We supply farm-machinery dealers, who sell and service spraying equipment under their own names.
Their customers want a battery-powered multirotor drone that sprays small, wet or steep fields where a tractor can't go.

1. Carry 10 L (10 kg) of spray liquid.
2. Hover with a full tank for 0.16 h on a 44.4 V battery, which our dealers' chargers fit, drawing no more than 3,250 W.
3. Stay under 25 kg at take-off with a full tank.
4. If any one motor stops with the tank full, still land under control.
5. Fit within 2.2 m square in flight, turning propellers included.
6. Pack by hand, without tools, to at most 950 mm square and 550 mm high, for a pickup or van.
7. Empty the tank in 8 minutes or less at 3 bar, through standard flat-fan nozzles with a G1/4 thread and 8 mm hose. The spray must not wet the landing gear.
8. Leave no more than 0.1 L in the tank when level.
9. Hold a set height over the crop.
10. Survive a 3 g landing with a full tank.
11. Work from 5 to 40 °C in dust and light rain, with common crop chemicals, and be rinsed after each day's work.
12. One person changes the battery and refills the tank in the field without tools. Dealers change a propeller blade, motor, motor controller or tank with hand tools.
13. We need 3,000 a year. This is a middle-priced product: cost matters, but not at the expense of a crash. Processes and suppliers are open.

---

**What the brief turns into**

1. *Mass.* I budget 12.5 kg for the craft with its battery. With 10 kg of liquid it takes off at 22.5 kg.
2. *Loads.* Each rotor may pull up with 50 N. A 3 g landing puts 22.5 × 9.81 × 3 / 4 = 166 N on each of four legs. The spray line holds 3 bar; the vented tank bears only its liquid's head of 0.166 m, 0.016 bar at rest and 0.05 bar in that landing.

**Eight rotors, because one may stop**

3. *Count.* Four large rotors would hover most efficiently in 2.2 m, but one failure brings them down. With six, turning alternately, balance after a failure needs the opposite rotor at exactly zero and an average of 5.6 kg from the other four, so no control is left. With eight and rotor 1 dead, this balances lift, tilt and yaw: rotor 5 at 3.0 kg, 3 and 7 at 4.1, 2 and 8 at 3.9, 4 and 6 at 1.75. Each can give 5.1 kg.
4. *Spacing.* Motors stand on a 1,520 mm circle, 582 mm apart. Propellers of 533 mm leave 49 mm between tips and span 1,937 mm.
5. *Drive.* A 130 rpm/V outrunner turns 5,770 rpm unloaded on 44.4 V, so it drives the propeller directly, without a reducer. Hover needs 0.73 N m at 3,850 rpm against 0.8 rated; full thrust needs 1.3 N m at 5,150 rpm. Two 8 × 16 × 5 bearings carry the shaft, whose head and clip pass on the thrust.

**Arms that pack short**

6. *Y-shaped arms.* Eight straight arms hinged at the body's edge would each fold 620 mm long and load the hinge with 50 N × 0.62 m = 31 N m. Four roots, each forking into two branches, need half the body seats. The fold lies 359 mm from the motor and sees 18 N m.
7. *Fold lock.* A 4 mm pin guides each fold. A hand-turned sleeve on a 32 × 3 thread pulls the joint faces together; an O-ring resists loosening. Foam clips hold the folded pairs. Held by friction alone, a clip could turn up to about 100 mm above the arm's axis, into blades that sweep about 50 mm above it, so each is bonded level to its branch, where it reaches 31 mm up.
8. *Tubes.* Carbon fibre in epoxy with 1 mm walls, under a thin glass veil that keeps it from corroding the cast aluminium. Sawn ends and drilled holes cut through the veil, so they are sealed with epoxy. The 30 mm root carries 100 N × 0.606 m = 61 N m at its seat: 61,000 / 639 mm³ = 95 MPa. The 22 mm branch sees 16.2 N m beyond its hinge, or 49 MPa. Aluminium of the same size would be cheaper, but weigh 1.14 kg instead of 0.68 and raise the hover draw by about 100 W, so even at a middle price I take carbon.

**Plates carry, shells keep the weather out**

9. Two 1.5 mm aluminium plates, 34 mm apart, clamp the roots in cast seats. A load-bearing shell would need thick plastic round every arm. This one is 2.2 mm PC-ABS with foam gaskets.
10. The legs splay 16.4° for a 442 mm track. In a landing the ground's push bends each leg with 166 N × 0.1025 m = 17 N m at its socket, 63 MPa in the 20 mm tube. Its cross holes lie on the neutral axis. Cast braces turn the moment at the flange into 18.5 N m / 35.5 mm = 520 N in each plate.

**Liquid low, battery on top of it**

11. The HDPE tank sits between the legs. Its floor falls 4° toward a weighted suction foot. Beside the body, the battery would pull the craft off balance; in a well in the tank's top it stays near the centre. It lifts 48 mm and slides forward under the belly.
12. Pump, flow meter and height radar share a shelf behind the tank. Four size 01 tips pass about 0.39 L/min each at 3 bar, so 10 L takes 6.4 minutes. They hang under the side motors, 702 mm from the centreline. At ground level the inner edge of a 110° fan is 291 mm out; the skid pads end at 238 mm.

**Current, air and water in the same arms**

13. Power and signal leads run inside the tubes, which also hold the slack for the folds. Each rotor has a 30 A fuse, and its power and signal leads have plugs at both ends, so that a dealer needn't unsolder the controller. Hoses run outside, through loops tied to the root tubes.
14. A fan on each motor draws filtered air from the body through the tubes, past the controller and windings. Pods have drains. The compass sits on a skid, away from the battery current.

**Made for 3,000 craft, 24,000 arm ends**

- Injection moulding: shells, forks, hinges, sleeves, fans, blades, covers, skid tees, tank supports and spray fittings. Fork halves are identical. Threads and accurate bores are cut afterwards.
- Die casting in A380: motor bases, carriers, bells, arm seats, leg sockets and braces. Bearing seats are turned.
- Blow moulding: the tank, with closed bosses for blind inserts, so no fastener pierces its wall.
- Laser cutting: plates and pump shelf. Sawing, drilling and sealing the cuts: tubes, which are bought rolled from carbon cloth.
- Turned, hardened and ground: shafts. Milled: hubs. Stamped: clamp plates. Surface-mounted and varnished: circuit boards.
- Die cutting: gaskets, filter foam and filler seal. Rubber seals, bushes and skid pads are pressed in moulds; the stowage clips are foamed in one.
- Bought: motor windings and magnets, bearings, battery, pump, nozzles, sensors, avionics, plugs and screws.

**Assembly and service**

- Close each fork round its root tube and hinge roots, with the leads inside.
- Hang the distribution board under the lower plate and tape the avionics on top of it. Bolt arms and braces between the two plates.
- Thread each branch over its leads, pin it, fit its sleeve and pod, and plug in the controller.
- Fit shells, hatch, legs and skids; slide in the equipped tank from behind.
- Fit nozzles, bond on the clips, then fit hoses, propellers and battery.
- A controller comes out behind four cover screws; the motor's four screws lie above it. With the battery out, the tank needs four screws, three plugs and two hoses undone.

**Check against the brief**

1. Payload: tank estimated at 11.4 L; to be tested by filling.
2. Endurance and draw: narrowly missed. The flight controller is set to land the craft with a fifth of its charge left, so a 12 Ah pack would hover for only 9.6 × 44.4 / 3,250 = 0.131 h. The 15 Ah pack leaves 12 Ah for the hover: 12 Ah × 44.4 V / 3,250 W = 0.164 h. At 22.5 kg the hover draws 73 A × 44.4 V = 3,241 W and both limits would be met, but at the 23 kg in 3 it draws 3,241 × (23 / 22.5)^1.5 = 3,350 W and lasts 12 × 44.4 / 3,350 = 0.159 h. The pack takes 15 × 44.4 / 3.7 = 180 Wh/kg; one that also gives 145 A must still be found and tested.
3. Take-off mass: met by estimate, about 23 kg against 25; to be confirmed by weighing. The pieces weigh 12.5 kg by their volumes, and leads and hoses add about 0.5 kg. The draw falls to 3,250 W only at 22.54 kg, so about 0.5 kg must still come off before release. Where is still to be worked out, and the model doesn't have it. The draw must then be measured.
4. Motor loss: thrust suffices, but some motors exceed rated torque, so the craft must land at once. Control to be tested.
5. Flying size: met, 1,937 mm against 2,200.
6. Packed size: met, about 843 mm square over the blades and 482 mm high, against 950 and 550.
7. Emptying: met by calculation, 6.4 minutes against 8. The nozzles have G1/4 threads and 8 mm hose, as asked. The fan clears the gear in still air; drift to be tested.
8. Remainder: estimated at 0.04 L; to be tested.
9. Height hold: radar fitted; to be tested.
10. Landing: level on four legs, the ground's push alone puts 63 MPa in the leg tubes. The tank also wedges the legs apart on its rests; that, landings on one skid, joints, drilled carbon tubes and plastics are to be tested.
11. Weather and chemicals: to be tested, with the daily rinse and the motors' heat in a full hover at 40 °C.
12. Service: met for blade, motor, controller and tank, which need only screws, plugs and hoses undone, and for refilling, through a hand-turned cap. The battery's strap and plugs open by hand too, but once lifted it leaves only about 25 mm under the belly; whether a gloved hand fits must be tried before release.
13. Volume: the processes suit it. Cost: not costed; parts, tooling and assembly must be priced before release.

Trade-offs, with what must change before release:

- Hand tightening gives about 450 N, which stops a joint from tipping open up to 450 N × 15 mm = 6.8 N m at most. Hover already gives 10 N m, so the sleeve's lip carries the rest. Stiffness and wear need testing. An over-centre latch that clamps with more than 18 N m / 15 mm = 1,200 N, with a catch against springing open, must replace the thread and pass a load test; until then the lock misses what a release needs. Its levers and catch are still to be worked out, and the model doesn't have them.
- Only the bond and the foam's grip keep the clips level, about 12 mm under the blades. The bond is to be tested, and the clips must be checked before flight. A stop that keeps a loosened clip from turning must also be added; it isn't in the model yet.
- Blown from an even parison, the tank wall would thin to about 0.5 mm at the well's upper corners. The parison is thickened there to restore 2 mm, to keep spray liquid off the battery; the first mouldings must be cut open to show it.
- Peak current is about 145 A through 150 A main plugs. Pulling the plug is the only isolator. Both stay open: plugs with more in hand, and a switch that can be reached clear of the blades, must still be chosen and drawn.

design.py (build123d, millimetres) builds the pieces and their assembly, and ends with product, the parts list, where each made piece names the folder of its shop programs. Its other words: bodies: what moves as one, the first standing still; joins: how the copies of a body hold; joints: a tree, each at 0 in the pose drawn; stops: copies that meet at the end of a range; cables: drawn only; order: each copy with the way it comes from, and how far; show: about six seconds of the product at work; carries: the load of its use; yearly: how many are made in a year; spec: the ratings, loads, sizes and flows of such a product; drives: what moves each axis; tools: tool points with their payload; balances: it walks, flies, swims or balances; tolerances: datums, sizes and fits that matter, by piece. Part 1 of 4:

FILE: design.py
"""Folding eight-rotor crop sprayer with a 10 litre tank and four nozzles."""

import functools
import math

from build123d import *


# Layout. The intake faces -y. Heights of body, arm and pod pieces count from the arm axis.
WHEELBASE = 1520
ARM_Z = 420
FORK_R = 365
MOTOR_X = WHEELBASE / 2 * math.cos(math.radians(22.5)) - FORK_R
MOTOR_Y = WHEELBASE / 2 * math.sin(math.radians(22.5))
FORK_ANGLE = math.degrees(math.atan2(MOTOR_Y, MOTOR_X))
BRANCH = math.hypot(MOTOR_X, MOTOR_Y)
ROTOR_TURNS = (52, 68, 98, 98, 106, 106, -24, 45)
DRAFT = 1.5
GLUE = 0.1  # glue gap a side

# Screw holes
M3_CLEAR, M4_CLEAR, M5_CLEAR = 3.4, 4.5, 5.5
TAPPING_PILOT, TAPPING_CLEAR, COUNTERSINK = 2.3, 3.2, 6.72
CLINCH_HOLE = 4.2

ROOT_D, BRANCH_D, LEG_D = 30, 22, 20
TUBE_WALL = 1
ROOT_START, ROOT_END = 52, FORK_R - 8
ROOT_PEG = 22  # peg hole from each end of a root tube
PEG_D, PEG_HOLE = 4, 4.2
PLATE_T, PLATE_Z = 1.5, 17  # PLATE_Z: inner faces of the centre plates
PLATE_OUT = PLATE_Z + PLATE_T
UPPER_PLATE = (88, 52)  # half width, half length of a straight side
LOWER_PLATE = ((110, 69), (81, 98))
PLATE_OPENING = 92  # in both plates, over the plugs of the distribution board
SEAT_LENGTH, SEAT_BOLT_X, SEAT_BOLT_Y = 44, 16, 19
SEAT_R = ROOT_START + ROOT_PEG
SPLIT = 0.2  # half the gap that the bolts of a split clamp close

# Body shell: rows of (z, half width, half length, corner radius)
SHELL_WALL, RIM_Z, GASKET_T = 2.2, 0.7, 2
INSIDE_R, CREASE_R = 1, 2  # in the shells' inside corners, and along their shallow creases
GASKET_GAP = 2 * RIM_Z  # the foam is squeezed by 30%
HULL = {1: ((0, 116, 122, 74), (8, 114, 119, 73), (16, 108, 112, 70), (22, 98, 100, 65), (26, 82, 83, 57), (29, 61, 61, 45), (31, 40, 40, 32), (32, 19, 19, 16)),
        -1: ((0, 116, 122, 74), (-10, 115.5, 121.5, 73), (-20, 114, 121, 71), (-30, 108, 120, 64), (-40, 97, 118, 55), (-49, 85, 114, 46), (-56, 73, 108, 40))}
# Shoulders round the arm roots: rows of (distance along the diagonal, half width, height)
SHOULDER = {1: ((142, 25, 24), (128, 29, 27), (112, 33, 30), (94, 34, 30), (76, 31, 26), (58, 26, 19)),
            -1: ((142, 25, 24), (132, 30, 35), (120, 36, 47), (106, 40, 53), (90, 40, 52), (70, 36, 46))}
COLLAR_R, SEAL_HOLE = 139, 34
FLOOR_Z = HULL[-1][-1][0]
LID_SCREW_R, LID_WELL_D = 76, 8
GRILLE_W, GRILLE_TOP, GRILLE_KNEE, GRILLE_BOTTOM = 97, -10, -37, -53
GRILLE_FRONT, GRILLE_BACK, GRILLE_CHIN = 125, 102, 118
GRILLE_WALL, GRILLE_SLOTS, GRILLE_PITCH = 2, 7, 13
GRILLE_SCREW_X, GRILLE_SCREW_Z = 30, -45
GRILLE_INSIDE_R, GRILLE_EDGE = 0.9, 0.4  # in its inside corners; a chamfer on its back rim clears the round in the shell's pocket
FILTER_W, FILTER_H, FILTER_T, MESH_T = 92, 23, 10, 1
MESH_LESS, MESH_DROP = 0.6, 0.45  # the mesh lies midway between the grille's rounds
FILTER_Z = (GRILLE_TOP + GRILLE_KNEE) / 2
LAMP_Z, LAMP_HOLE, LAMP_POCKET = -33, 12.3, 66  # status lamp
ANTENNA_X, ANTENNA_HOLE, ANTENNA_SPLAY, SMA = 22, 6.5, 30, (6.35, 0.706)  # one on each side of the lamp; SMA, 1/4-36
GROMMETS = (((0, 0), 24), ((48, 82), 18))  # place and hole: battery leads, spray leads
MAIN_LEAD, SPRAY_LEADS = 6.3, (((-4, 0), 4), ((0, 4), 3), ((4, 0), 3), ((0, -4), 3))  # 8 AWG; place in the grommet and diameter for pump, radar, flow meter and compass
HATCH, HATCH_OPENING, HATCH_SCREW, HATCH_RIB = 133.4, 125, 56, 7  # under the distribution board
HATCH_GAP = 0.6  # round the hatch, room for its gate's scar
TEE_X, TEE_Z, TEE_SCREW, HOSE_TEE_D, HOSE_TEE_ARM = 85, -62, 10, 13, 19  # hose tees under the body
BOARD_POST_R, BOARD_POST = 54, 25  # distribution board
PDB_R, PDB_Z, PCB_T = 61, -PLATE_Z - BOARD_POST, 1.6
POWER_SOCKET, SIGNAL_SOCKET, SOCKET_SIDE, MAIN_PAD, AVIONICS_SOCKET, XT30_PITCH = 27, 39, 7, 5.5, 41, 5
UNIT_R = 60  # inner faces of the avionics

# Fork and fold
FORK_ROOT, FORK_MOUTH, SHANK_START, FORK_WALL = 46, 50, 18, 2.6
FORK_BOLT_ROOT, FORK_BOLT_BRANCH, FORK_BOLT_CROTCH, FORK_POST_H = (-36, 19.2), (39, 17.2), 38, 12
SHANK_D, SHANK_BORE, SHANK_PEG = 26, 21.6, 34
JOINT = 86  # the fold, from the fork's centre
FOLD, FOLD_OUTER, BLADES_IN = 104, 90.3, 30  # to the stop; the outer branch of a side, into its clip; the inner one's blades swung aside
PIN_D, PIN_L, PIN_Y, KNUCKLE_R, TONGUE, TONGUE_PLAY = 4, 20, 9.2, 4.8, 13, 0.15
EAR_WEB = 2  # each ear of the clevis is cored down to a web, through which the melt fills it without a knit line
BARREL_D, END_D, END_L, END_FLOOR, ROOT_FLOOR = 30, 26, 36, 8, 6.5
GATE_FLAT = 0.6  # along the hinge end's barrel, so that the gate's scar lies clear of the sleeve
WAY_D, WAY_FLAT = 20, 3.3  # passage for wires and air
SLEEVE_D, SLEEVE_FROM, SLEEVE_TO, SLEEVE_FLATS = 38, -18, 22, 8
THREAD_D, SLEEVE_PITCH, THREAD_FROM, THREAD_TO = 32, 3, -13.5, -2  # a stub trapezoidal thread on the hinge root
THREAD_TIP, THREAD_ANGLE, THREAD_CLEAR = 1.3, 30, 0.3  # width of its groove's floor, angle between the flanks, play on the diameter
THREAD_LEAD_IN = 1  # a 45 degree chamfer where the sleeve's thread begins and where the hinge root's runs out
COLLAR_X, SLEEVE_LIP, SLEEVE_TRAVEL = 17, 27, 30  # the sleeve's lip pulls on the hinge end's collar
ORING_X, ORING_GROOVE, ORING_CORD = THREAD_FROM - 1.5, 29, 2  # keeps the sleeve from working loose
RIVET_X, RIVET_D, RIVET_HOLE, RIVET_HEAD = 29, 3, 3.1, 6
CLIP_T, CLIP_SPAN, CLIP_SLOT = 28, 60, 30
CLIP_AT = 344  # along its branch, where the folded neighbour meets it

# Motor pod; -x points along the branch to the fork
POD_D, POD_WALL, POD_BOTTOM, POD_TOP, COVER_BOTTOM, COVER_WALL = 71, 1.8, -13, 17, -17, 2.4
DECK_Z, DECK_TOP = 11, 12.8
SOCKET_L, SOCKET_FLOOR, SOCKET_D, SOCKET_PAD_Z, SOCKET_PAD_END, SOCKET_SCREWS = 87, 37, 25.4, -16, 5.5, (61, 77)
POD_SLOTS, COVER_SCREW_R, MOTOR_SCREW_R, AIR_R, AIR_D = 36, 29.3, 15, 23, 11
LENS_W, LENS_H, LENS_Z, WINDOW_W, WINDOW_H = 46, 14, 4, 38, 9
ESC_D, ESC_FLAT, ESC_SUPPLY, ESC_SIGNAL = 66.4, 30.5, -21, -13
PHASE_PLUG_D, PHASE_PLUG_H, PHASE_LOOP_R = 5, 12, 7.5
AIR_COLLAR, DRAIN_D = 1.5, 2  # water in the motor runs out at the carrier's rim before it tops the collars of the air holes
STEM_SCREW_X, STEM_SCREW_Y, STEM_TOP, STEM_LUG_T = (-19.5, -8.5), 11, -21, 3.7
CARRIER_D, CARRIER_Z, CARRIER_TOP, POST_D = 69, 17.2, 24, 20
CARRIER_EDGE = 0.3  # both edges of its rim are broken
BEARING = (8, 16, 5)  # 688: bore, outside, width
JOURNAL, BEARING_SEAT = BEARING[0] + 0.004, BEARING[1] + 0.02  # k5 in the inner rings; the outer rings slide in
PRELOAD_H, PRELOAD_T = 0.8, 0.25  # the lower bearing is bonded and takes the lift; the upper one floats on a spring washer
STATOR_D, STATOR_Z, STATOR_H, SLOTS, MAGNETS = 60, 24.5, 10, 24, 28
STATOR_TOP = STATOR_Z + STATOR_H
RING_D, RING_BORE, RING_Z, RING_TOP = 67, 64.6, 24.5, 36
BELL_TOP, BELL_BOSS, FAN_D, FAN_TOP, FAN_VANES = 38.5, (29, 16), 65, 44, 18
SHAFT_END, SHAFT_SEAT, SHAFT_HEAD, SHAFT_HEAD_H, PRESS = 14.6, 10, 13, 1.5, 0.04
CLIP_GROOVE = (6, 0.75)  # DIN 6799 size 6

# Propeller, 21 x 7 inch; rows of (radius, chord, thickness, blade angle, leading edge)
PROP_D, PIVOT_R, HUB_T, HUB_SCREW, BLADE_ROOT_D, CLAMP_T = 533, 19, 6, 10.5, 19, 2.5
BUSH_D, BUSH_L, SHIM_T = 6, 6, 0.5  # the bolt clamps the bush
SPRING_D, SPRING_T, SPRING_H = 12.5, 0.35, 0.6  # a disc spring, about half flattened, grips the blade's root between two thrust washers
BLADE_ROOT_T = BUSH_L - 2 * SHIM_T - SPRING_H
BLADE = ((24, 15, 3.8, 0, 7.5), (36, 17, 3.8, 2, 8.5), (52, 27, 3.7, 13, 12), (74, 43, 3.3, 19, 17), (100, 50, 2.9, 16, 19), (140, 46, 2.5, 11.5, 17.5),
         (180, 39, 2.1, 9, 15), (215, 31, 1.8, 7.5, 12), (245, 23, 1.5, 6.6, 8), (259, 17, 1.3, 6.2, 4.5), (PROP_D / 2 - 0.2, 9, 1.1, 6, -0.5))
BLADE_EDGE, BLADE_FOLD = 0.8, 117
HUB_TOP = FAN_TOP + HUB_T
CLAMP_Z = HUB_TOP + BUSH_L
BLADE_Z = CLAMP_Z - SHIM_T - BLADE_ROOT_T / 2

# Nozzles
STEM_D, STEM_BORE, STEM_ARM_Z, STEM_ARM, STEM_FLANGE, STEM_SHOULDER, STEM_END = 13.5, 7, -30, 23, -45, -55, -65
STEM_PORT, STEM_PORT_DEPTH = 8.8, 10  # tap drill of G1/8
G14, G18 = (13.16, 1.337), (9.73, 0.907)  # pipe threads: major diameter, pitch
VALVE_Z, CAP_Z, TIP_Z = -85, -104, -132

# Landing gear; lengths along a leg count up from the skid's axis
SKID_X, SKID_Z, SKID_L, LEG_Y, LEG_SPLAY = 221, 20, 462, 50, 16.4
LEG_FOOT, LEG_HEAD, LEG_SOCKET_DEPTH, LEG_SOCKET_D = 12.5, 387, 24, 24.6
LEG_PAD_Z, LEG_PAD_T = ARM_Z - PLATE_OUT - SHELL_WALL, 6  # the socket's flange lies in a pocket of the belly
LEG_BOLTS = ((91, 0), (103, 16.5), (103, -16.5))  # x, and y from the leg
LEG_POCKET = (84, 24)
BRACE_POST, BRACE_BOSS, BRACE_BOSS_H, BRACE_RIB = 9.5, 8.5, 8, 3
TEE_D, TEE_L, TEE_H, TEE_PIN = 25.4, 44, 42, 28
TEE_BORE, TEE_SLIT, TEE_SLIT_Z = LEG_D + 0.2, 1.2, 14  # the cross bolt pinches the neck on its leg
PAD_D, PAD_L, PAD_FOOT_L, PAD_END = 34, 125, 58, 4
COMPASS_L, COMPASS_TOP, LEAD_TIES = 28, 18, (100, 310)  # on the right skid, far from the battery's current; its lead is tied to the rear leg
BRACKET_AT, REST_AT, COLLAR_D, COLLAR_H, REST_NECK, BRACKET_SCREW = 244, 164, 25.8, 14, 10, 22

# Tank: faces at floor, belt and top as (z, half width, front, rear)
TANK = ((124, 115, -116, 205), (200, 147, -166, 208), (290, 120.5, -158, 204.5))
TANK_WALL, TANK_ROUND = 2, 22
TANK_FLOOR, BELT_Z, TANK_TOP = (row[0] for row in TANK)
TANK_REAR = TANK[1][3]
FLOOR_FALL, STRAINER_BACK = 4, 30  # the floor falls to its front edge, behind which the suction foot lies
SLOPE_Y, FILLER_TILT, FILLER_AT = 106, 25, 53
SADDLE_W, SADDLE_DEPTH, SADDLE_RAMP = 130, 3, 16  # the dip between the tank's shoulders
# A flat pack, three stacks of four cells: lifted clear of its well, it leaves a hand and the main leads 23 under the belly
BATTERY, BATTERY_Y, WELL_GAP = (186, 216, 45), -19, 1.5
BATTERY_TOP, STRAP_LAND = TANK_TOP - 2, 3  # a land on its top stands proud, so that the strap presses on it
WELL_Z = BATTERY_TOP - BATTERY[2]
GUTTER_Y, GUTTER_W = -88, 36  # drains the well through the left side
FILLER_D, FILLER_BORE, FILLER_H, FILLER_CAP_D, FILLER_CAP_H, FILLER_PITCH = 76, 68, 42, 82, 17, 2
FILLER_HOLE, FILLER_BEAD = FILLER_BORE - 4, 0.7  # the seal bears on a narrow bead
OUTLET_D, OUTLET_END = 38, TANK_REAR + 16
TANK_INSERT_D, TANK_INSERT_L, TANK_INSERT_PROUD = 11, 8, 1  # M5 inserts in closed bosses of the wall
SHELF_Z, SHELF_T, SHELF_X, SHELF_REAR, SHELF_EAR, SHELF_EAR_X = 172, 2, 110, TANK_REAR + 78, 53, 45
SHELF_SCREW_X, SHELF_SCREW_Z = 78, 16  # two rows, above and below the belt
SHELF_HOLE, SHELF_SLOT = 5.8, 8.5  # ISO 273 coarse in the left ear; slots in the right one take up the blown tank's shrinkage
PUMP_AT, PUMP_FEET, PUMP_AXIS = (-80, TANK_REAR + 48), (22, 22), 30
METER_AT, FEED_TEE_AT, RADAR_AT = (34, TANK_REAR + 60), (90, TANK_REAR + 60), (-8, TANK_REAR + 32)
M8, M8_SOCKET, M8_PLUG = (8, 1), 7, 30  # keyed, sealed M8 connectors (IEC 61076-2-104) with three pins on the 24 V pump and four on the 5 V flow meter and radar
SUCTION_D, SUCTION_BEND = 12, 36  # 12 x 8 hose from the suction foot to the pump, and the radius of its loop behind the tank
STRAP_Y, STRAP_W, STRAP_T = 0, 25, 1.2


def sin(degrees):
    return math.sin(math.radians(degrees))


def cos(degrees):
    return math.cos(math.radians(degrees))


def tan(degrees):
    return math.tan(math.radians(degrees))


def polar(r, count, start=0):
    return [(r * cos(start + 360 * i / count), r * sin(start + 360 * i / count)) for i in range(count)]


def both(points):
    """The points and their mirror images across y = 0."""
    return [*points, *((x, -y) for x, y in points if y)]


def outline(points, plane=Plane.XY, corner=0):
    with BuildSketch(plane) as sketch:
        Polygon(*points, align=None)
        if corner:
            fillet(sketch.vertices(), corner)
    return sketch.sketch


def discs(points, d, plane=Plane.XY):
    with BuildSketch(plane) as sketch:
        with Locations(*points):
            Circle(d / 2)
    return sketch.sketch


def about_z(profile, mode=Mode.ADD):
    """Revolves a profile of (radius, z)."""
    revolve(outline(profile, Plane.XZ), Axis.Z, mode=mode)


def about_x(profile, mode=Mode.ADD, turn=0):
    """Revolves a profile of (x, radius) about the x axis, swung about z by turn."""
    plane = Plane.XY.rotated((0, 0, turn))
    revolve(outline(profile, plane), Axis((0, 0, 0), plane.x_dir), mode=mode)


def posts(points, d, z0, z1, taper=0, mode=Mode.ADD, plane=Plane.XY):
    """Round posts that are d across at z0 and narrow toward z1."""
    height = abs(z1 - z0)
    axes = [Plane(plane.from_local_coords((x, y, z0)), plane.x_dir, plane.z_dir * (1 if z1 > z0 else -1)) for x, y in points]
    add([Solid.make_cone(d / 2, d / 2 - height * tan(taper), height, axis) if taper else Solid.make_cylinder(d / 2, height, axis) for axis in axes], mode=mode)


def holes(points, d, z0, z1, taper=0, plane=Plane.XY):
    posts(points, d, z0, z1, taper, Mode.SUBTRACT, plane)


def drilled(points, d, z0, z1, tap=None, plane=Plane.XY):
    """Blind holes with a 118 degree point; tap: (thread, depth)."""
    way = 1 if z1 > z0 else -1
    holes(points, d, z0, z1, plane=plane)
    for x, y in points:
        axis = Plane(plane.from_local_coords((x, y, z1)), plane.x_dir, plane.z_dir * way)
        add(Solid.make_cone(d / 2, 0, d / 2 / tan(59), axis), mode=Mode.SUBTRACT)
    if tap:
        holes(points, tap[0], z0, z0 + way * tap[1], plane=plane)


def block(x, y, z, mode=Mode.ADD):
    """A box between the given pairs of coordinates."""
    with Locations((sum(x) / 2, sum(y) / 2, sum(z) / 2)):
        Box(abs(x[1] - x[0]), abs(y[1] - y[0]), abs(z[1] - z[0]), mode=mode)


def drafted(sketch, height, taper=DRAFT, mode=Mode.ADD):
    """Extrudes along the sketch's normal, or against it if height is negative, narrowing as it goes."""
    for face in sketch.faces():
        face = face if height > 0 else -face
        add(Solid.extrude_taper(face, face.normal_at() * abs(height), taper), mode=mode)


def slab(x, y, z0, z1, corner, taper=DRAFT, mode=Mode.ADD, plane=Plane.XY, count=1, start=0):
    """A box with round upright corners that has the sizes x and y at z0 and narrows toward z1; count of them stand round the z axis."""
    with BuildPart() as one:
        for z, less in ((z0, 0), (z1, abs(z1 - z0) * tan(taper))):
            with BuildSketch(plane.offset(z)):
                with Locations((sum(x) / 2, sum(y) / 2)):
                    RectangleRounded(abs(x[1] - x[0]) - 2 * less, abs(y[1] - y[0]) - 2 * less, corner - less)
        loft(ruled=True)
    with PolarLocations(0, count, start):
        add(one.part, mode=mode)


# ---------------------------------------------------------------- body

# The back walls of the pockets for grille and status lamp: x across, y up, z outward
GRILLE_FACE = Plane(Pos(0, -GRILLE_BACK, 0) * Rot(91, 0, 0))
LAMP_FACE = Plane(Rot(0, 0, 180) * GRILLE_FACE.location)
GRILLE_SCREWS = [(GRILLE_SCREW_X, GRILLE_SCREW_Z), (-GRILLE_SCREW_X, GRILLE_SCREW_Z)]
ANTENNA_POINTS = [(ANTENNA_X, LAMP_Z), (-ANTENNA_X, LAMP_Z)]
WINDOW = ((-42, 42), (FILTER_Z - 9, FILTER_Z + 9))


def inset(rows, wall, side):
    """Hull rows moved inward, square to the surface."""
    moved = []
    for i, (z, w, l, r) in enumerate(rows):
        a, b = rows[max(i - 1, 0)], rows[min(i + 1, len(rows) - 1)]
        slope = math.atan2((a[1] + a[2] - b[1] - b[2]) / 2, abs(b[0] - a[0])) if i else 0
        last = i == len(rows) - 1
        down, inward = (wall, wall * math.tan((math.pi / 2 - slope) / 2)) if last else (wall * math.sin(slope), wall * math.cos(slope))
        moved.append((z - side * down, w - inward, l - inward, r - inward))
    return moved


@functools.cache
def shoulder(side, wall):
    """The swelling round one arm root, along +x."""
    rows, sections = SHOULDER[side], []
    for i, (x, half, high) in enumerate(rows):
        a, b = rows[max(i - 1, 0)], rows[min(i + 1, len(rows) - 1)]
        steep = math.hypot(1, (a[2] - b[2]) / (a[0] - b[0]))
        ring = [(x, (half - wall * 1.05) * sin(a), -side * (high - wall * steep) * cos(a)) for a in range(0, 360, 30)]
        sections.append(Face(Wire([Edge.make_spline(ring, periodic=True, parameters=list(range(13)))])))
    with BuildPart() as swelling:
        loft(sections)
        split(bisect_by=Plane((COLLAR_R - wall, 0, 0), z_dir=(-cos(DRAFT), 0, -side * sin(DRAFT))))
    return swelling.part


def lid_wells(wall):
    """The wells of the lid's screws, grown by wall."""
    with BuildPart() as well:
        posts([(LID_SCREW_R, 0)], LID_WELL_D + 2 * wall, PLATE_OUT + SHELL_WALL - wall, 40, -3)
        fillet(well.faces().sort_by(Axis.Z)[0].edges(), INSIDE_R + wall)
    return [place * well.part for place in PolarLocations(0, 4)]


def belly_pockets(wall):
    """The pockets for leg sockets, grille and status lamp, grown by wall."""
    pockets, reach = [], LEG_POCKET[1] + wall
    for x in (1, -1):
        for y in (LEG_Y, -LEG_Y):
            with BuildPart() as pocket:
                slab((x * (LEG_POCKET[0] - wall), x * 160), (y - reach, y + reach), LEG_PAD_Z - ARM_Z + wall, -70, 8 + wall, -DRAFT)
                fillet(pocket.faces().sort_by(Axis.Z)[-1].edges(), INSIDE_R + wall)
            pockets.append(pocket.part)
    for face, half, top in ((GRILLE_FACE, GRILLE_W / 2 + 0.5 + wall, GRILLE_TOP + 0.5 + wall), (LAMP_FACE, LAMP_POCKET / 2 + wall, LAMP_Z + 13 + wall)):
        with BuildPart() as pocket:
            extrude(outline([(-half, top), (-half - 1.5, -70), (half + 1.5, -70), (half, top)], face.offset(-wall), 1.5 + wall), 40)
            fillet(pocket.faces().sort_by(Axis(face.origin, face.z_dir))[0].edges(), INSIDE_R + wall)
        pockets.append(pocket.part)
    return pockets


def off_rim(edges):
    return [edge for edge in edges if abs((edge @ 0.5).Z) > SHELL_WALL]


@functools.cache
def skin(side, wall):
    """The solid upper (1) or lower (-1) half of the body, wall inside its outer face. At the full wall it is the shell's room, whose edges are rounded."""
    room = wall == SHELL_WALL
    with BuildPart() as body:
        for z, w, l, r in inset(HULL[side], wall, side):
            with BuildSketch(Plane.XY.offset(z)):
                RectangleRounded(2 * w, 2 * l, r)
        hull = loft()
        with PolarLocations(0, 4, 45):
            shoulders = add(shoulder(side, wall))
        split(bisect_by=Plane.XY.offset(side * (RIM_Z - wall / 10)), keep=Keep.TOP if side > 0 else Keep.BOTTOM)
        if room and side < 0:
            fillet(off_rim(new_edges(hull, shoulders, combined=body.part)) + body.faces().sort_by(Axis.Z)[0].edges(), CREASE_R)
        if room:
            collars = body.faces().filter_by(GeomType.PLANE).sort_by_distance((0, 0, 0))[-4:]
            fillet(off_rim(collars.edges()), INSIDE_R)
        before, pockets = body.part, lid_wells(wall) if side > 0 else belly_pockets(wall)
        add(pockets, mode=Mode.SUBTRACT)
        if room:
            fillet(new_edges(before, *pockets, combined=body.part), INSIDE_R)
    return body.part


def arm_holes():
    for turn in (45, 135, 225, 315):
        about_x([(COLLAR_R - 7, 0), (COLLAR_R - 7, SEAL_HOLE / 2), (COLLAR_R + 2, SEAL_HOLE / 2), (COLLAR_R + 2, 0)], Mode.SUBTRACT, turn)


def make_upper_shell():
    with BuildPart() as shell:
        add(skin(1, 0))
        add(skin(1, SHELL_WALL), mode=Mode.SUBTRACT)
        arm_holes()
        holes(polar(LID_SCREW_R, 4), M3_CLEAR, PLATE_Z, PLATE_OUT + 4)
    return shell.part


LEG_BOLT_POINTS = [(sx * x, sy * LEG_Y + y) for sx in (1, -1) for sy in (-1, 1) for x, y in LEG_BOLTS]
BRACE_POINTS = LEG_BOLT_POINTS[::len(LEG_BOLTS)]
TEE_POINTS = [(side * (TEE_X + TEE_SCREW), -TEE_SCREW) for side in (1, -1)]
TEE_BOSS_Z = TEE_Z + HOSE_TEE_D / 2
HATCH_SCREWS = [(a * HATCH_SCREW, b * HATCH_SCREW) for a in (1, -1) for b in (1, -1)]
LEDGE_Z, INSERT_D, INSERT_L = FLOOR_Z + SHELL_WALL + GASKET_GAP, 4, 5


def octagon(across, z=0):
    return outline(polar(across / 2 / cos(22.5), 8, 22.5), Plane.XY.offset(z))


def lower_shell_blank():
    with BuildPart() as shell:
        add(skin(-1, 0))
        add(skin(-1, SHELL_WALL), mode=Mode.SUBTRACT)
        arm_holes()
        holes(LEG_BOLT_POINTS, M4_CLEAR, -PLATE_OUT - 4, -PLATE_Z)
        holes([GROMMETS[1][0]], GROMMETS[1][1], FLOOR_Z - 1, FLOOR_Z + 4)
        # The hatch lies flush in a rebate
        rebate = HATCH / 2 + HATCH_GAP
        with BuildPart(mode=Mode.PRIVATE) as ledge:
            slab((-rebate - SHELL_WALL, rebate + SHELL_WALL), (-rebate - SHELL_WALL, rebate + SHELL_WALL), FLOOR_Z + 1, LEDGE_Z + SHELL_WALL, 14.3 + SHELL_WALL)
            fillet(ledge.faces().sort_by(Axis.Z)[-1].edges(), SHELL_WALL)
            posts(HATCH_SCREWS, 8.4, LEDGE_Z + 1, LEDGE_Z + INSERT_L + 2.5, DRAFT)
            fillet(ledge.faces().sort_by(SortBy.AREA)[-2].inner_wires().edges(), INSIDE_R / 2)
        before = shell.part
        add(ledge.part)
        fillet(new_edges(before, ledge.part, combined=shell.part), INSIDE_R)
        with BuildPart(mode=Mode.SUBTRACT) as recess:
            slab((-rebate, rebate), (-rebate, rebate), FLOOR_Z, LEDGE_Z, 14.3)
            fillet(recess.faces().sort_by(Axis.Z)[-1].edges(), INSIDE_R)
        extrude(octagon(HATCH_OPENING, LEDGE_Z), SHELL_WALL, mode=Mode.SUBTRACT)
        holes(HATCH_SCREWS, INSERT_D, LEDGE_Z, LEDGE_Z + INSERT_L + 1)
        # Air window and screw pillars behind the grille
        slab(*WINDOW, 1, -4, 3, 3, Mode.SUBTRACT, GRILLE_FACE)
        for x, z in GRILLE_SCREWS:
            slab((x - 3.2, x + 3.2), (-GRILLE_BACK + 1.8, -GRILLE_BACK + 9), FLOOR_Z + 1, z + 3, 1, 1)
        with BuildPart() as bosses:
            posts(TEE_POINTS, 6, TEE_BOSS_Z, -35, -1)
            add(skin(-1, SHELL_WALL / 2), mode=Mode.SUBTRACT)
        holes(TEE_POINTS, TAPPING_PILOT + 0.1, TEE_BOSS_Z, TEE_BOSS_Z + 10, 0.6)
    return shell.part


def make_lower_shell():
    with BuildPart() as shell:
        add(lower_shell_blank())
        holes(GRILLE_SCREWS, TAPPING_PILOT, 1, -10, plane=GRILLE_FACE)
        holes([(0, LAMP_Z)], LAMP_HOLE, 1, -4, plane=LAMP_FACE)
        holes(ANTENNA_POINTS, ANTENNA_HOLE, 1, -4, plane=LAMP_FACE)
    return shell.part


def make_hatch():
    """Its rib stiffens it against the gasket and centres it."""
    half, top, rib = HATCH / 2, FLOOR_Z + SHELL_WALL, HATCH_OPENING - 0.6
    with BuildPart() as hatch:
        slab((-half, half), (-half, half), FLOOR_Z, top, 14.3 - HATCH_GAP)
        drafted(octagon(rib, top), HATCH_RIB, 0.7)
        drafted(octagon(rib - 3, top), HATCH_RIB + 1, -0.7, Mode.SUBTRACT)
        posts(HATCH_SCREWS, 8, top, LEDGE_Z, DRAFT)
        holes(HATCH_SCREWS, M3_CLEAR, FLOOR_Z, LEDGE_Z)
        holes(HATCH_SCREWS, COUNTERSINK, FLOOR_Z, FLOOR_Z + 2, 45)
        holes([GROMMETS[0][0]], GROMMETS[0][1], FLOOR_Z, top)
    return hatch.part


HATCH_GASKET = (HATCH - 0.4, HATCH_OPENING)


def make_hatch_gasket():
    with BuildPart() as gasket:
        extrude(octagon(HATCH_GASKET[0]), GASKET_T)
        extrude(octagon(HATCH_GASKET[1]), GASKET_T, mode=Mode.SUBTRACT)
    return gasket.part


def rim_gasket(turn):
    """The strip between the shells' rims, from one root seal to the next; it widens over the shoulders."""
    _, w, l, r = HULL[1][0]
    with BuildPart() as gasket:
        with BuildSketch():
            RectangleRounded(2 * w, 2 * l, r)
            RectangleRounded(2 * w - 6.4, 2 * l - 6.4, r - 3.2, mode=Mode.SUBTRACT)
            with PolarLocations(0, 4, 45):
                Polygon((COLLAR_R, -26), (COLLAR_R, 26), (COLLAR_R - 14, 30), (COLLAR_R - 14, -30), align=None)
            with PolarLocations(0, 2, 45, 180):
                Rectangle(400, SEAL_HOLE + 0.4, mode=Mode.SUBTRACT)
        strip = min(gasket.pending_faces, key=lambda f: (f.center() - Vector(w * cos(turn), l * sin(turn))).length)
        extrude(strip, GASKET_T)
    return gasket.part


def make_end_gasket():
    return rim_gasket(90)


def make_side_gasket():
    return rim_gasket(0)


def make_root_seal():
    """Along z from the shell's outer face."""
    bore, neck = ROOT_D / 2 - 0.2, SEAL_HOLE / 2 + 0.3
    with BuildPart() as seal:
        about_z([(bore + 0.5, -5), (neck - 0.8, -5), (neck, -3.5), (neck, 0), (19.5, 0), (19.5, 2), (18, 3.5), (bore + 0.5, 3.5), (bore, 3), (bore, -4.5)])
    return seal.part


def grille_room(wall):
    """The grille's outer form, or the filter's room inside it. z points forward from the shell's wall, y up."""
    depth = GRILLE_FRONT - GRILLE_BACK
    with BuildPart() as form:
        slab((-GRILLE_W / 2 + wall, GRILLE_W / 2 - wall), (GRILLE_BOTTOM + wall, GRILLE_TOP - wall), 0, depth - wall, 3.5 - wall, 0.8)
        chin = Vector(0, GRILLE_FRONT - GRILLE_CHIN, GRILLE_BOTTOM - GRILLE_KNEE).normalized()
        split(bisect_by=Plane((0, GRILLE_KNEE, depth), z_dir=chin).offset(wall))
    return form.part


GRILLE_WELL = 2.5


def sharp(part, edge):
    first, second = (face.normal_at(edge @ 0.5) for face in part.faces() if edge in face.edges())
    return first.get_angle(second) > 10


def make_grille():
    depth, screws = GRILLE_FRONT - GRILLE_BACK, GRILLE_SCREWS
    with BuildPart() as grille:
        add(grille_room(0))
        chamfer(grille.faces().sort_by(Axis.Z)[0].edges(), GRILLE_EDGE)
        with BuildPart(mode=Mode.SUBTRACT) as room:
            add(grille_room(GRILLE_WALL))
            slab((-GRILLE_W / 2, GRILLE_W / 2), (GRILLE_KNEE - 0.2, GRILLE_KNEE + 1.2), 0, depth, 0.5, -0.6, Mode.SUBTRACT)
            fillet(room.edges().filter_by(lambda e: e.center().Z > 1 and sharp(room.part, e)), GRILLE_INSIDE_R)
            holes(screws, 9.2, 0, depth, -1)
        holes(screws, 6.2, GRILLE_WELL, depth, -1)
        holes(screws, TAPPING_CLEAR, -1, GRILLE_WELL + 1)
        with BuildSketch(Plane.XY.offset(depth)):
            with Locations((0, FILTER_Z)), GridLocations(GRILLE_PITCH, 0, GRILLE_SLOTS, 1):
                RectangleRounded(GRILLE_PITCH - 2.5, FILTER_H - 2.5, 1)
        extrude(amount=-GRILLE_WALL, mode=Mode.SUBTRACT)
    return grille.part


def make_filter_foam():
    with BuildPart() as foam:
        with BuildSketch():
            RectangleRounded(FILTER_W, FILTER_H, 1.5)
        extrude(amount=FILTER_T)
    return foam.part


SEAT_BOLTS = [(x, y) for x in (-SEAT_BOLT_X, SEAT_BOLT_X) for y in (-SEAT_BOLT_Y, SEAT_BOLT_Y)]
SEAT_BOLT_POINTS = [((SEAT_R + x) * cos(a) - y * sin(a), (SEAT_R + x) * sin(a) + y * cos(a)) for a in (-45, 45, 135, 225) for x, y in SEAT_BOLTS]


def make_upper_plate():
    a, b = UPPER_PLATE
    with BuildPart() as plate:
        with BuildSketch():
            Polygon((a, -b), (a, b), (b, a), (-b, a), (-a, b), (-a, -b), (-b, -a), (b, -a), align=None)
            with Locations(*((x - math.copysign(10, x), y) for x, y in BRACE_POINTS)):
                SlotCenterToCenter(20, 11)
            fillet(vertices().filter_by(lambda v: abs(v.Y) > a - 1), 6)
        extrude(amount=PLATE_T)
        holes(BRACE_POINTS, M4_CLEAR, 0, PLATE_T)
        holes([(0, 0)], PLATE_OPENING, 0, PLATE_T)
        holes(SEAT_BOLT_POINTS, M3_CLEAR, 0, PLATE_T)
        holes(polar(LID_SCREW_R, 4), CLINCH_HOLE, 0, PLATE_T)
    return plate.part


def make_lower_plate():
    (a, b), (c, d) = LOWER_PLATE
    with BuildPart() as plate:
        extrude(outline([(a, -b), (a, b), (c, d), (-c, d), (-a, b), (-a, -b), (-c, -d), (c, -d)], corner=6), PLATE_T)
        holes([(0, 0)], PLATE_OPENING, 0, PLATE_T)
        holes(SEAT_BOLT_POINTS + polar(BOARD_POST_R, 4), CLINCH_HOLE, 0, PLATE_T)
        holes(LEG_BOLT_POINTS, M4_CLEAR, 0, PLATE_T)
    return plate.part


def make_arm_seat():
    """Half of the clamp round a root tube."""
    r, end = ROOT_D / 2, SEAT_LENGTH / 2
    with BuildPart() as seat:
        about_x([(-end, 0), (-end, r), (-end + 0.5, r + 1.7), (end - 0.5, r + 1.7), (end, r), (end, 0)])
        split(bisect_by=Plane.XY.offset(SPLIT))
        for x in (-SEAT_BOLT_X, SEAT_BOLT_X):
            slab((x - 1.6, x + 1.6), (-SEAT_BOLT_Y, SEAT_BOLT_Y), SPLIT, PLATE_Z, 1)
        posts(SEAT_BOLTS, 7.8, SPLIT, PLATE_Z, DRAFT)
        about_x([(-end - 1, 0), (-end - 1, r), (end + 1, r), (end + 1, 0)], Mode.SUBTRACT)
        posts([(0, 0)], PEG_D, r + 1, r - 1.6, 3)
        holes(SEAT_BOLTS, M3_CLEAR, 0, PLATE_Z)
    return seat.part


def make_distribution_board():
    with BuildPart() as board:
        with BuildSketch():
            RegularPolygon(PDB_R, 8, major_radius=False, rotation=22.5)
        extrude(amount=PCB_T)
        holes(polar(BOARD_POST_R, 4), 3.2, 0, PCB_T)
        holes(polar(MAIN_PAD, 2), 4.4, 0, PCB_T)
        with BuildSketch():
            with PolarLocations(POWER_SOCKET, 4, 45), GridLocations(XT30_PITCH, 2 * SOCKET_SIDE, 2, 2):
                Circle(0.9)
            with Locations((AVIONICS_SOCKET, 0)), GridLocations(0, XT30_PITCH, 1, 2):
                Circle(0.9)
        extrude(amount=PCB_T, mode=Mode.SUBTRACT)
    return board.part


# ---------------------------------------------------------------- arms

def tube(d, length):
    with BuildSketch() as ring:
        Circle(d / 2)
        Circle(d / 2 - TUBE_WALL, mode=Mode.SUBTRACT)
    extrude(ring.sketch, length)


ROOT_L = ROOT_END - ROOT_START
BRANCH_L = round(BRANCH - SOCKET_FLOOR - JOINT - END_FLOOR, 1)
BRANCH_SCREWS, BRANCH_HOLE = [BRANCH - x - JOINT - END_FLOOR for x in SOCKET_SCREWS], 3.2
BRANCH_RIVET = RIVET_X - END_FLOOR


def make_root_tube():
    with BuildPart() as root:
        tube(ROOT_D, ROOT_L)
        holes([(0, ROOT_PEG), (0, ROOT_L - ROOT_PEG)], PEG_HOLE, -ROOT_D, ROOT_D, plane=Plane.YZ)
    return root.part


def make_branch_tube():
    with BuildPart() as branch:
        tube(BRANCH_D, BRANCH_L)
        holes([(0, z) for z in BRANCH_SCREWS], BRANCH_HOLE, 0, BRANCH_D, plane=Plane.YZ)
        holes([(0, BRANCH_RIVET)], RIVET_HOLE, -BRANCH_D, BRANCH_D, plane=Plane.XZ)
    return branch.part


LEAD_BUSH_L, BUNDLE_D = 6, 7.4


def make_lead_bush():
    """Opened at its slit and laid round the three leads where they leave the branch tube."""
    r = BRANCH_D / 2 - TUBE_WALL + 0.15
    with BuildPart() as bush:
        about_z([(r - 1.5, 0), (r - 0.6, 0), (r, 1), (r, LEAD_BUSH_L), (r - 1.6, LEAD_BUSH_L)])
        about_z([(BUNDLE_D / 2, 0), (BUNDLE_D / 2 + 1.5, 0), (BUNDLE_D / 2 + 1.6, LEAD_BUSH_L), (BUNDLE_D / 2 - 0.1, LEAD_BUSH_L)])
        slab((BUNDLE_D / 2 + 0.5, r - 0.9), (-0.9, 0.9), LEAD_BUSH_L, 0, 0.3, 1, count=3)
        slab((-r - 1, -1), (-0.5, 0.5), 0, LEAD_BUSH_L, 0.3, 1, Mode.SUBTRACT)
    return bush.part


def on_branch(along, across):
    return along * cos(FORK_ANGLE) - across * sin(FORK_ANGLE), along * sin(FORK_ANGLE) + across * cos(FORK_ANGLE)


FORK_BOLTS = both([FORK_BOLT_ROOT, on_branch(*FORK_BOLT_BRANCH), (FORK_BOLT_CROTCH, 0)])


def make_fork_half():
    """Half of the Y; the same piece lies above and below."""
    r, s, stop = (ROOT_D + GLUE) / 2, (SHANK_D + GLUE) / 2, ROOT_END - FORK_R
    with BuildPart() as fork:
        about_x([(-FORK_ROOT, 0), (-FORK_ROOT, r + 0.5), (-FORK_ROOT + 0.8, r + FORK_WALL), (-4, r + FORK_WALL), (6, r + 1), (14, 10), (16, 0)])
        for turn in (FORK_ANGLE, -FORK_ANGLE):
            about_x([(0, 0), (0, s + FORK_WALL), (FORK_MOUTH - 0.8, s + FORK_WALL), (FORK_MOUTH, s + 0.5), (FORK_MOUTH, 0)], turn=turn)
        split(bisect_by=Plane.XY.offset(SPLIT))
        (rx, ry), (bx, by) = FORK_BOLTS[:2]
        web = [(rx, -ry - 2), (-2, -ry - 2), (bx - 1, -by - 2), (FORK_BOLT_CROTCH + 4, -12), (FORK_BOLT_CROTCH + 4, 12), (bx - 1, by + 2), (-2, ry + 2), (rx, ry + 2)]
        extrude(outline(web, Plane.XY.offset(SPLIT)), FORK_WALL)
        posts(FORK_BOLTS, 8.4, SPLIT, FORK_POST_H, DRAFT)
        slab((FORK_BOLT_CROTCH - 1.3, FORK_BOLT_CROTCH + 1.3), (-26, 26), SPLIT, FORK_POST_H - 2, 0.8)
        about_x([(-FORK_ROOT - 1, 0), (-FORK_ROOT - 1, r), (stop, r), (stop + 0.3, r - 1), (5, r - 2), (11.5, 8), (13, 0)], Mode.SUBTRACT)
        for turn in (FORK_ANGLE, -FORK_ANGLE):
            about_x([(0, 0), (0, s - 1.5), (SHANK_START - 0.3, s - 1.2), (SHANK_START, s), (FORK_MOUTH + 1, s), (FORK_MOUTH + 1, 0)], Mode.SUBTRACT, turn)
        posts([(stop - ROOT_PEG, 0)], PEG_D, r + 1, r - 1.6, 3)
        posts(both([on_branch(SHANK_PEG, 0)]), PEG_D, s + 1, s - 2, 3)
        holes(FORK_BOLTS, M3_CLEAR - 0.1, 0, FORK_POST_H + 2, -0.6)
    return fork.part


SLEEVE_MOUTH, SLEEVE_BORE = THREAD_D + 0.4, BARREL_D + 0.4
# Thread grooves: diameter of the floor, place of the inner end, turns. The sleeve's lies so that the pulling flanks meet
ROOT_GROOVE = (SLEEVE_BORE - THREAD_CLEAR, ORING_X + 0.2, 5)
SLEEVE_GROOVE = (THREAD_D + THREAD_CLEAR, ROOT_GROOVE[1] - SLEEVE_PITCH / 2 + 0.08, 6)


def thread_groove(floor_d, start, turns, opens, plane=Plane.XY):
    """Cuts a right-hand groove along the plane's normal; it opens outward (1) or inward (-1)."""
    floor, depth = floor_d / 2, 1.6
    flank = [(floor, THREAD_TIP / 2), (floor + opens * depth, THREAD_TIP / 2 + depth * tan(THREAD_ANGLE / 2))]
    with BuildPart(mode=Mode.PRIVATE) as turn:
        with BuildLine() as path:
            Helix(SLEEVE_PITCH, SLEEVE_PITCH, floor)
        sweep(outline([*flank, *((r, -z) for r, z in reversed(flank))], Plane.XZ), path.line, is_frenet=True)
    for n in range(turns):
        add(plane * Pos(0, 0, start + n * SLEEVE_PITCH) * turn.part, mode=Mode.SUBTRACT)


END_CORE, ROOT_CORES = (7.2, 0), both([(5.4, 7.4)])  # pockets behind the knuckle


def knuckle(way):
    """Shapes the joint face of the hinge root (way -1) or the hinge end (way 1): the folded stop, the eye and the room for the other half."""
    far, bevel, room, gap = 20, 90 - FOLD / 2, 2 * KNUCKLE_R + 0.5, TONGUE / 2 + TONGUE_PLAY
    with BuildPart() as eye:
        for z in (far, -far):
            posts([(0, PIN_Y)], 2 * KNUCKLE_R, 0, z, 0.7)
        about_x([(-7, 0), (-7, BARREL_D / 2), (7, BARREL_D / 2), (7, 0)], Mode.INTERSECT)
    with BuildPart() as slot:
        extrude(outline([(-5, 0.05 - gap), (5, -0.05 - gap), (5, gap + 0.05), (-5, gap - 0.05)], Plane.XZ), -far)
        posts([(0, PIN_Y)], room, -far, far, mode=Mode.INTERSECT)
    with BuildSketch(Plane.YZ) as passage:
        Circle(WAY_D / 2)
        with Locations((WAY_FLAT + WAY_D / 2, 0)):
            Rectangle(WAY_D, 2 * WAY_D, mode=Mode.SUBTRACT)
        fillet(passage.vertices(), 2)
    for z in (far, -far):
        drafted(outline([(0, PIN_Y), (way * far * cos(bevel), PIN_Y + far * sin(bevel)), (0, 2 * far)]), z, -0.7, Mode.SUBTRACT)
    add(eye.part)
    if way > 0:
        for side in (1, -1):
            holes([(0, PIN_Y)], room, side * TONGUE / 2, side * far, -0.7)
        holes([END_CORE], 4, END_FLOOR, 3.6, 1, Plane.YZ)
        drafted(Pos(END_FLOOR, 0, 0) * passage.sketch, -END_FLOOR - 1, 0.7, Mode.SUBTRACT)
    else:
        add(slot.part, mode=Mode.SUBTRACT)
        holes(ROOT_CORES, 2.4, -ROOT_FLOOR, -room / 2, 1, Plane.YZ)
        drafted(passage.sketch, -ROOT_FLOOR, 0.7, Mode.SUBTRACT)


def hinge_root_blank():
    """The fork's side of the fold, with the thread for the sleeve. x runs out along the branch from the joint face, the pin stands along z."""
    start, mouth, s, b, t = SHANK_START - JOINT, FORK_MOUTH - JOINT, SHANK_D / 2, BARREL_D / 2, THREAD_D / 2
    rings = [point for x in (mouth + 2.5, mouth + 8) for point in ((x, 14.4), (x + 0.7, 13.7), (x + 1.4, 14.4))]
    groove = [(ORING_X - 1.4, t), (ORING_X - 1.3, ORING_GROOVE / 2), (ORING_X + 1.3, ORING_GROOVE / 2), (THREAD_FROM, t - THREAD_LEAD_IN), (THREAD_FROM + THREAD_LEAD_IN, t)]
    with BuildPart() as root:
        about_x([(start, SHANK_BORE / 2 + 0.35), (start, s - 0.5), (start + 0.5, s), (mouth, s), (mouth + 0.2, 14.4), *rings, (SLEEVE_FROM - 2.4, 14.4), (SLEEVE_FROM - 2, t),
                 *groove, (THREAD_TO - 1, t), (THREAD_TO, b), (0, b), (0, 0), (-ROOT_FLOOR, 0), (-ROOT_FLOOR, SHANK_BORE / 2 - 0.35)])
        knuckle(-1)
        for side in (1, -1):
            holes([(0, PIN_Y)], PIN_D - 0.6, side * b, side * (TONGUE / 2 + EAR_WEB), 1)
    return root.part


def make_hinge_root():
    with BuildPart() as root:
        add(hinge_root_blank())
        thread_groove(*ROOT_GROOVE, 1, Plane.YZ)
        holes([(0, PIN_Y)], PIN_D, -BARREL_D, BARREL_D)
        holes([(SHANK_PEG - JOINT, 0)], PEG_HOLE, -SHANK_D, SHANK_D)
    return root.part


def hinge_end_blank():
    """The branch's side of the fold, with the collar that the sleeve pulls on."""
    b, e, bore = BARREL_D / 2, END_D / 2, BRANCH_D / 2 + GLUE
    with BuildPart() as end:
        about_x([(0, 0), (0, b), (COLLAR_X, b), (COLLAR_X, e), (END_L - 0.5, e), (END_L, e - 0.5), (END_L, bore + 0.6), (END_L - 0.4, bore + 0.2),
                 (END_FLOOR, bore - 0.05), (END_FLOOR, 0)])
        for side in (1, -1):
            split(bisect_by=Plane((0, GATE_FLAT - b, 0), z_dir=(0, cos(DRAFT), -side * sin(DRAFT))))
        knuckle(1)
        for side in (1, -1):  # the eye is cored from both sides down to a web, over which the melt flows without a knit line
            holes([(0, PIN_Y)], PIN_D - 0.5, side * TONGUE / 2, side * 0.6, 1)
    return end.part


TONGUE_HOLE = PIN_D + 0.1


def make_hinge_end():
    with BuildPart() as end:
        add(hinge_end_blank())
        holes([(0, PIN_Y)], TONGUE_HOLE, -BARREL_D, BARREL_D)
        holes([(RIVET_X, 0)], RIVET_HOLE, -END_D, END_D, plane=Plane.XZ)
        for side in (1, -1):
            holes([(RIVET_X, 0)], RIVET_HEAD, side * END_D / 2, side * (END_D - RIVET_HEAD + RIVET_D) / 2, 45, Plane.XZ)
    return end.part

def sleeve_blank():
    """Along z. A union nut: it screws onto the hinge root, and its lip draws the hinge end against the root's face."""
    r, mouth, bore, grip = SLEEVE_D / 2, SLEEVE_MOUTH / 2, SLEEVE_BORE / 2, SLEEVE_TO - 9
    with BuildPart() as sleeve:
        about_z([(mouth + 0.5, SLEEVE_FROM), (r, SLEEVE_FROM), (r - 0.4, grip), (r - 1.4, grip + 1), (r - 1.5, SLEEVE_TO - 0.8), (r - 2.3, SLEEVE_TO), (SLEEVE_LIP / 2, SLEEVE_TO),
                 (SLEEVE_LIP / 2, COLLAR_X), (bore, COLLAR_X), (bore, THREAD_FROM + THREAD_LEAD_IN), (mouth, THREAD_FROM), (mouth, SLEEVE_FROM + 1)])
        with BuildPart(mode=Mode.PRIVATE) as flat:
            extrude(outline([(r, SLEEVE_FROM + 1.5), (r - 0.9, SLEEVE_FROM + 3), (r - 1.35, grip + 1.2), (r + 1, grip + 1.2), (r + 1, SLEEVE_FROM + 1.5)], Plane.XZ), 8, both=True)
        with PolarLocations(0, SLEEVE_FLATS):
            add(flat.part, mode=Mode.SUBTRACT)
    return sleeve.part


def make_lock_sleeve():
    with BuildPart() as sleeve:
        add(sleeve_blank())
        thread_groove(*SLEEVE_GROOVE, -1)
    return sleeve.part


def make_stow_clip():
    """Foam. It grips its own branch at the origin and, folded, the neighbouring one CLIP_SPAN along x; each slot takes a hose."""
    middle, notch = CLIP_SPAN / 2, BRANCH_D / 2 - 0.6
    half = [(18, -25), (29, -31), (53, -19), (51, -9), (38, -7.5), (38, 7.5), (53, 11), (56, 20), (49, CLIP_SLOT - 2), (13, CLIP_SLOT - 2), (13, CLIP_SLOT + 2),
            (56, CLIP_SLOT + 2), (55, 53), (42, 60)]
    with BuildPart() as clip:
        with BuildSketch() as shape:
            Polygon(*((middle + x, y) for x, y in half), *((middle - x, y) for x, y in reversed(half)), align=None)
            fillet(shape.vertices().filter_by(lambda v: abs(v.X - middle) > 40 or v.Y < -20), 4)
            with Locations((0, 0), (CLIP_SPAN, 0)):
                Circle(notch, mode=Mode.SUBTRACT)
            with Locations((0, CLIP_SLOT), (CLIP_SPAN, CLIP_SLOT)):
                Circle(HOSE_D / 2 + 0.3, mode=Mode.SUBTRACT)
        extrude(amount=CLIP_T / 2, both=True)
    return clip.part


# ---------------------------------------------------------------- motor pods

COVER_SCREWS = polar(COVER_SCREW_R, 4, 45)
MOTOR_SCREWS = polar(MOTOR_SCREW_R, 4, 45)
AIR_HOLES = polar(AIR_R, 4)
PHASE_PADS = polar(AIR_R, 4, -90)[:3]
HUB_SCREWS = [(0, HUB_SCREW), (0, -HUB_SCREW)]
PIVOTS = [(PIVOT_R, 0), (-PIVOT_R, 0)]
STEM_SCREWS = both([(x, STEM_SCREW_Y) for x in STEM_SCREW_X])
BOARD_TOP = POD_BOTTOM + PCB_T


def drum(mode=Mode.ADD):
    r = POD_D / 2
    about_z([(0, POD_BOTTOM), (r - 0.3, POD_BOTTOM), (r, 0), (r - 0.4, POD_TOP), (0, POD_TOP)], mode)


def lens_outline(width, height, x):
    with BuildSketch(Plane.YZ.offset(x)) as slot:
        with Locations((0, LENS_Z)):
            SlotOverall(width, height)
    return slot.sketch


def base_hollow():
    """The room for the speed controller."""
    r = POD_D / 2 - POD_WALL
    with BuildPart() as hollow:
        about_z([(0, POD_BOTTOM), (r, POD_BOTTOM), (r - 0.25, -3), (r - 0.7, DECK_Z - 1), (r - 1.6, DECK_Z), (0, DECK_Z)])
    return hollow.part


SOCKET_BORE = BRANCH_D + 2 * GLUE


def base_casting():
    r, bore = POD_D / 2, SOCKET_BORE / 2
    with BuildPart() as base:
        drum()
        about_x([(-SOCKET_L, 0), (-SOCKET_L, SOCKET_D / 2 - 0.6), (-SOCKET_L + 0.6, SOCKET_D / 2), (-25, SOCKET_D / 2), (-25, 0)])
        slab((-SOCKET_SCREWS[1] - SOCKET_PAD_END, -SOCKET_SCREWS[0] + SOCKET_PAD_END), (-4.2, 4.2), -10, SOCKET_PAD_Z, 4, 3)
        slab((-4.5, 4.5), (-1.6, 1.6), -r, 1 - r, 0.6, -25, plane=Plane.XZ)  # land for the gate
        add(base_hollow(), mode=Mode.SUBTRACT)
        holes([(0, 0)], 61, DECK_TOP, POD_TOP, -3)
        posts(COVER_SCREWS, 8, DECK_Z + 0.5, BOARD_TOP, DRAFT)
        slab((COVER_SCREW_R, r - 1), (-2.9, 2.9), DECK_Z + 0.5, BOARD_TOP + 0.5, 0.9, 1, count=4, start=45)
        slab((r - 2.8, r + 2), (-1.7, 1.7), POD_TOP, DECK_TOP, 0.8, 3, Mode.SUBTRACT, count=POD_SLOTS, start=180 / POD_SLOTS)
        about_x([(-SOCKET_L, 0), (-SOCKET_L, bore + 0.6), (-SOCKET_L + 0.8, bore - 0.2), (-28, bore - 1.5), (-28, 0)], Mode.SUBTRACT)
        extrude(lens_outline(WINDOW_W, WINDOW_H, 27.2), 10, mode=Mode.SUBTRACT)
        holes([(0, 0)], POST_D, DECK_Z, DECK_TOP)
        holes(AIR_HOLES, AIR_D, DECK_Z, DECK_TOP)
        holes(MOTOR_SCREWS, M3_CLEAR, DECK_Z, DECK_TOP)
    return base.part


def make_motor_base():
    with BuildPart() as base:
        add(base_casting())
        drilled([(0, 0)], SOCKET_BORE, -SOCKET_L, -SOCKET_FLOOR, plane=Plane.YZ)
        drilled(COVER_SCREWS, 2.5, BOARD_TOP, BOARD_TOP + 10, (3, 8))
        holes([(-x, 0) for x in SOCKET_SCREWS], 3, SOCKET_PAD_Z, -8)
    return base.part


COVER_SEAT = COVER_BOTTOM + 1.4


def make_base_cover():
    r, floor = POD_D / 2 - 0.3, COVER_BOTTOM + COVER_WALL
    with BuildPart() as cover:
        about_z([(0, COVER_BOTTOM), (r - 1.2, COVER_BOTTOM), (r - 0.1, COVER_BOTTOM + 1.1), (r, POD_BOTTOM), (r - 1.8, POD_BOTTOM), (r - 2, floor), (0, floor)])
        posts(COVER_SCREWS, 9.5, floor, POD_BOTTOM)
        with BuildSketch(Plane.XY.offset(floor)):  # two lips that centre it in the base
            Circle(POD_D / 2 - POD_WALL - 0.2)
            Rectangle(POD_D, 2 * ESC_FLAT + 0.8, mode=Mode.SUBTRACT)
            Rectangle(18, POD_D, mode=Mode.INTERSECT)
        extrude(amount=3)
        with BuildSketch(Plane.XY.offset(COVER_BOTTOM)):
            with PolarLocations(COVER_SCREW_R + 5, 4, 45):
                SlotCenterToCenter(10, 6.4)
        extrude(amount=COVER_SEAT - COVER_BOTTOM, mode=Mode.SUBTRACT)
        holes(COVER_SCREWS, M3_CLEAR, COVER_BOTTOM, POD_BOTTOM)
        posts(STEM_SCREWS, 6.6, floor + 0.8, STEM_TOP, DRAFT)
        holes(STEM_SCREWS, TAPPING_PILOT, STEM_TOP, floor)
        holes(polar(r - 4, 2), DRAIN_D + 0.5, COVER_BOTTOM, floor)  # drains
    return cover.part


def make_lamp_lens():
    r = POD_D / 2
    with BuildPart() as lens:
        drafted(lens_outline(LENS_W + 0.6, LENS_H + 0.6, 20), 20)
        posts([(0, 0)], POD_D + 3, -10, 20, mode=Mode.INTERSECT)
        drum(Mode.SUBTRACT)
        with BuildPart() as plug:
            extrude(lens_outline(WINDOW_W - 0.3, WINDOW_H - 0.3, 20), 20)
            posts([(0, 0)], POD_D + 1, -10, 20, mode=Mode.INTERSECT)
            holes([(0, 0)], 2 * r - 2.6, -10, 20)
    return lens.part


def make_speed_controller():
    with BuildPart() as board:
        with BuildSketch():
            Circle(ESC_D / 2)
            Rectangle(ESC_D + 1, 2 * ESC_FLAT, mode=Mode.INTERSECT)
        extrude(amount=PCB_T)
        holes(COVER_SCREWS, 3.2, 0, PCB_T)
        holes(PHASE_PADS, 2.15, 0, PCB_T)
        holes(both([(ESC_SUPPLY, XT30_PITCH / 2)]), 1.8, 0, PCB_T)
    return board.part


CARRIER_FLOOR, CARRIER_BOSS_TOP, CARRIER_WEB = CARRIER_Z + 1.8, 21, 14
CARRIER_PILOT, CARRIER_DRAIN = 60.8, CARRIER_FLOOR + DRAIN_D / 2 + 0.1
BEARING_FLOORS = (CARRIER_Z + BEARING[2], STATOR_TOP - BEARING[2] - PRELOAD_H)


def carrier_casting(stock=0):
    """The stator carrier with stock left on its bearing seats, its post and its rim."""
    r, seat, post = CARRIER_D / 2 + stock, BEARING_SEAT / 2 - stock, POST_D / 2 - 0.03 + stock
    lean, top = stock / 2, STATOR_TOP + stock
    low, high = BEARING_FLOORS[0] - stock, BEARING_FLOORS[1] + stock
    foot = [(r, CARRIER_Z)] if stock else [(r - CARRIER_EDGE, CARRIER_Z), (r, CARRIER_Z + CARRIER_EDGE)]  # the lower chamfer is turned, the upper one cast
    with BuildPart() as carrier:
        about_z([(seat + lean / 2, CARRIER_Z), *foot, (r - lean, CARRIER_TOP - CARRIER_EDGE - lean), (CARRIER_D / 2 - CARRIER_EDGE, CARRIER_TOP), (CARRIER_D / 2 - 1.6, CARRIER_TOP),
                 (CARRIER_D / 2 - 2, CARRIER_FLOOR), (POST_D / 2 + 1.8, CARRIER_FLOOR),
                 (POST_D / 2 + 1.5, STATOR_Z + stock), (post + lean / 2, STATOR_Z + stock), (post - lean / 2, top - 0.3), (post - lean / 2 - 0.3, top), (seat + lean / 2 + 0.3, top),
                 (seat + lean / 2, top - 0.3), (seat - lean / 2, high), (CARRIER_WEB / 2 - stock, high),
                 (CARRIER_WEB / 2 - stock + lean, low), (seat - lean / 2, low)])
        posts(MOTOR_SCREWS, 7.4, CARRIER_Z, DECK_TOP, 3)
        posts(MOTOR_SCREWS, 7.4, CARRIER_FLOOR, CARRIER_BOSS_TOP, 3)
        about_z([(CARRIER_PILOT / 2 - 1.6, CARRIER_Z), (CARRIER_PILOT / 2 - 1.4, CARRIER_Z - 2), (CARRIER_PILOT / 2 - 0.1, CARRIER_Z - 2), (CARRIER_PILOT / 2 + 0.1, CARRIER_Z)])
        posts(AIR_HOLES, AIR_D + 2.4, CARRIER_FLOOR, CARRIER_FLOOR + AIR_COLLAR, 3)
        holes(AIR_HOLES, AIR_D, CARRIER_FLOOR + AIR_COLLAR, CARRIER_Z, 3)
    return carrier.part


def make_stator_carrier():
    with BuildPart() as carrier:
        add(carrier_casting())
        holes(MOTOR_SCREWS, 3, DECK_TOP, CARRIER_BOSS_TOP)
        holes([(0, CARRIER_DRAIN)], DRAIN_D, -CARRIER_D / 2 - 1, 3 - CARRIER_D / 2, plane=Plane.YZ)
    return carrier.part


BELL_NOSE, BELL_WEB, BELL_SPIGOT = STATOR_TOP + 0.5, BELL_TOP - 1.6, STATOR_TOP + 0.2
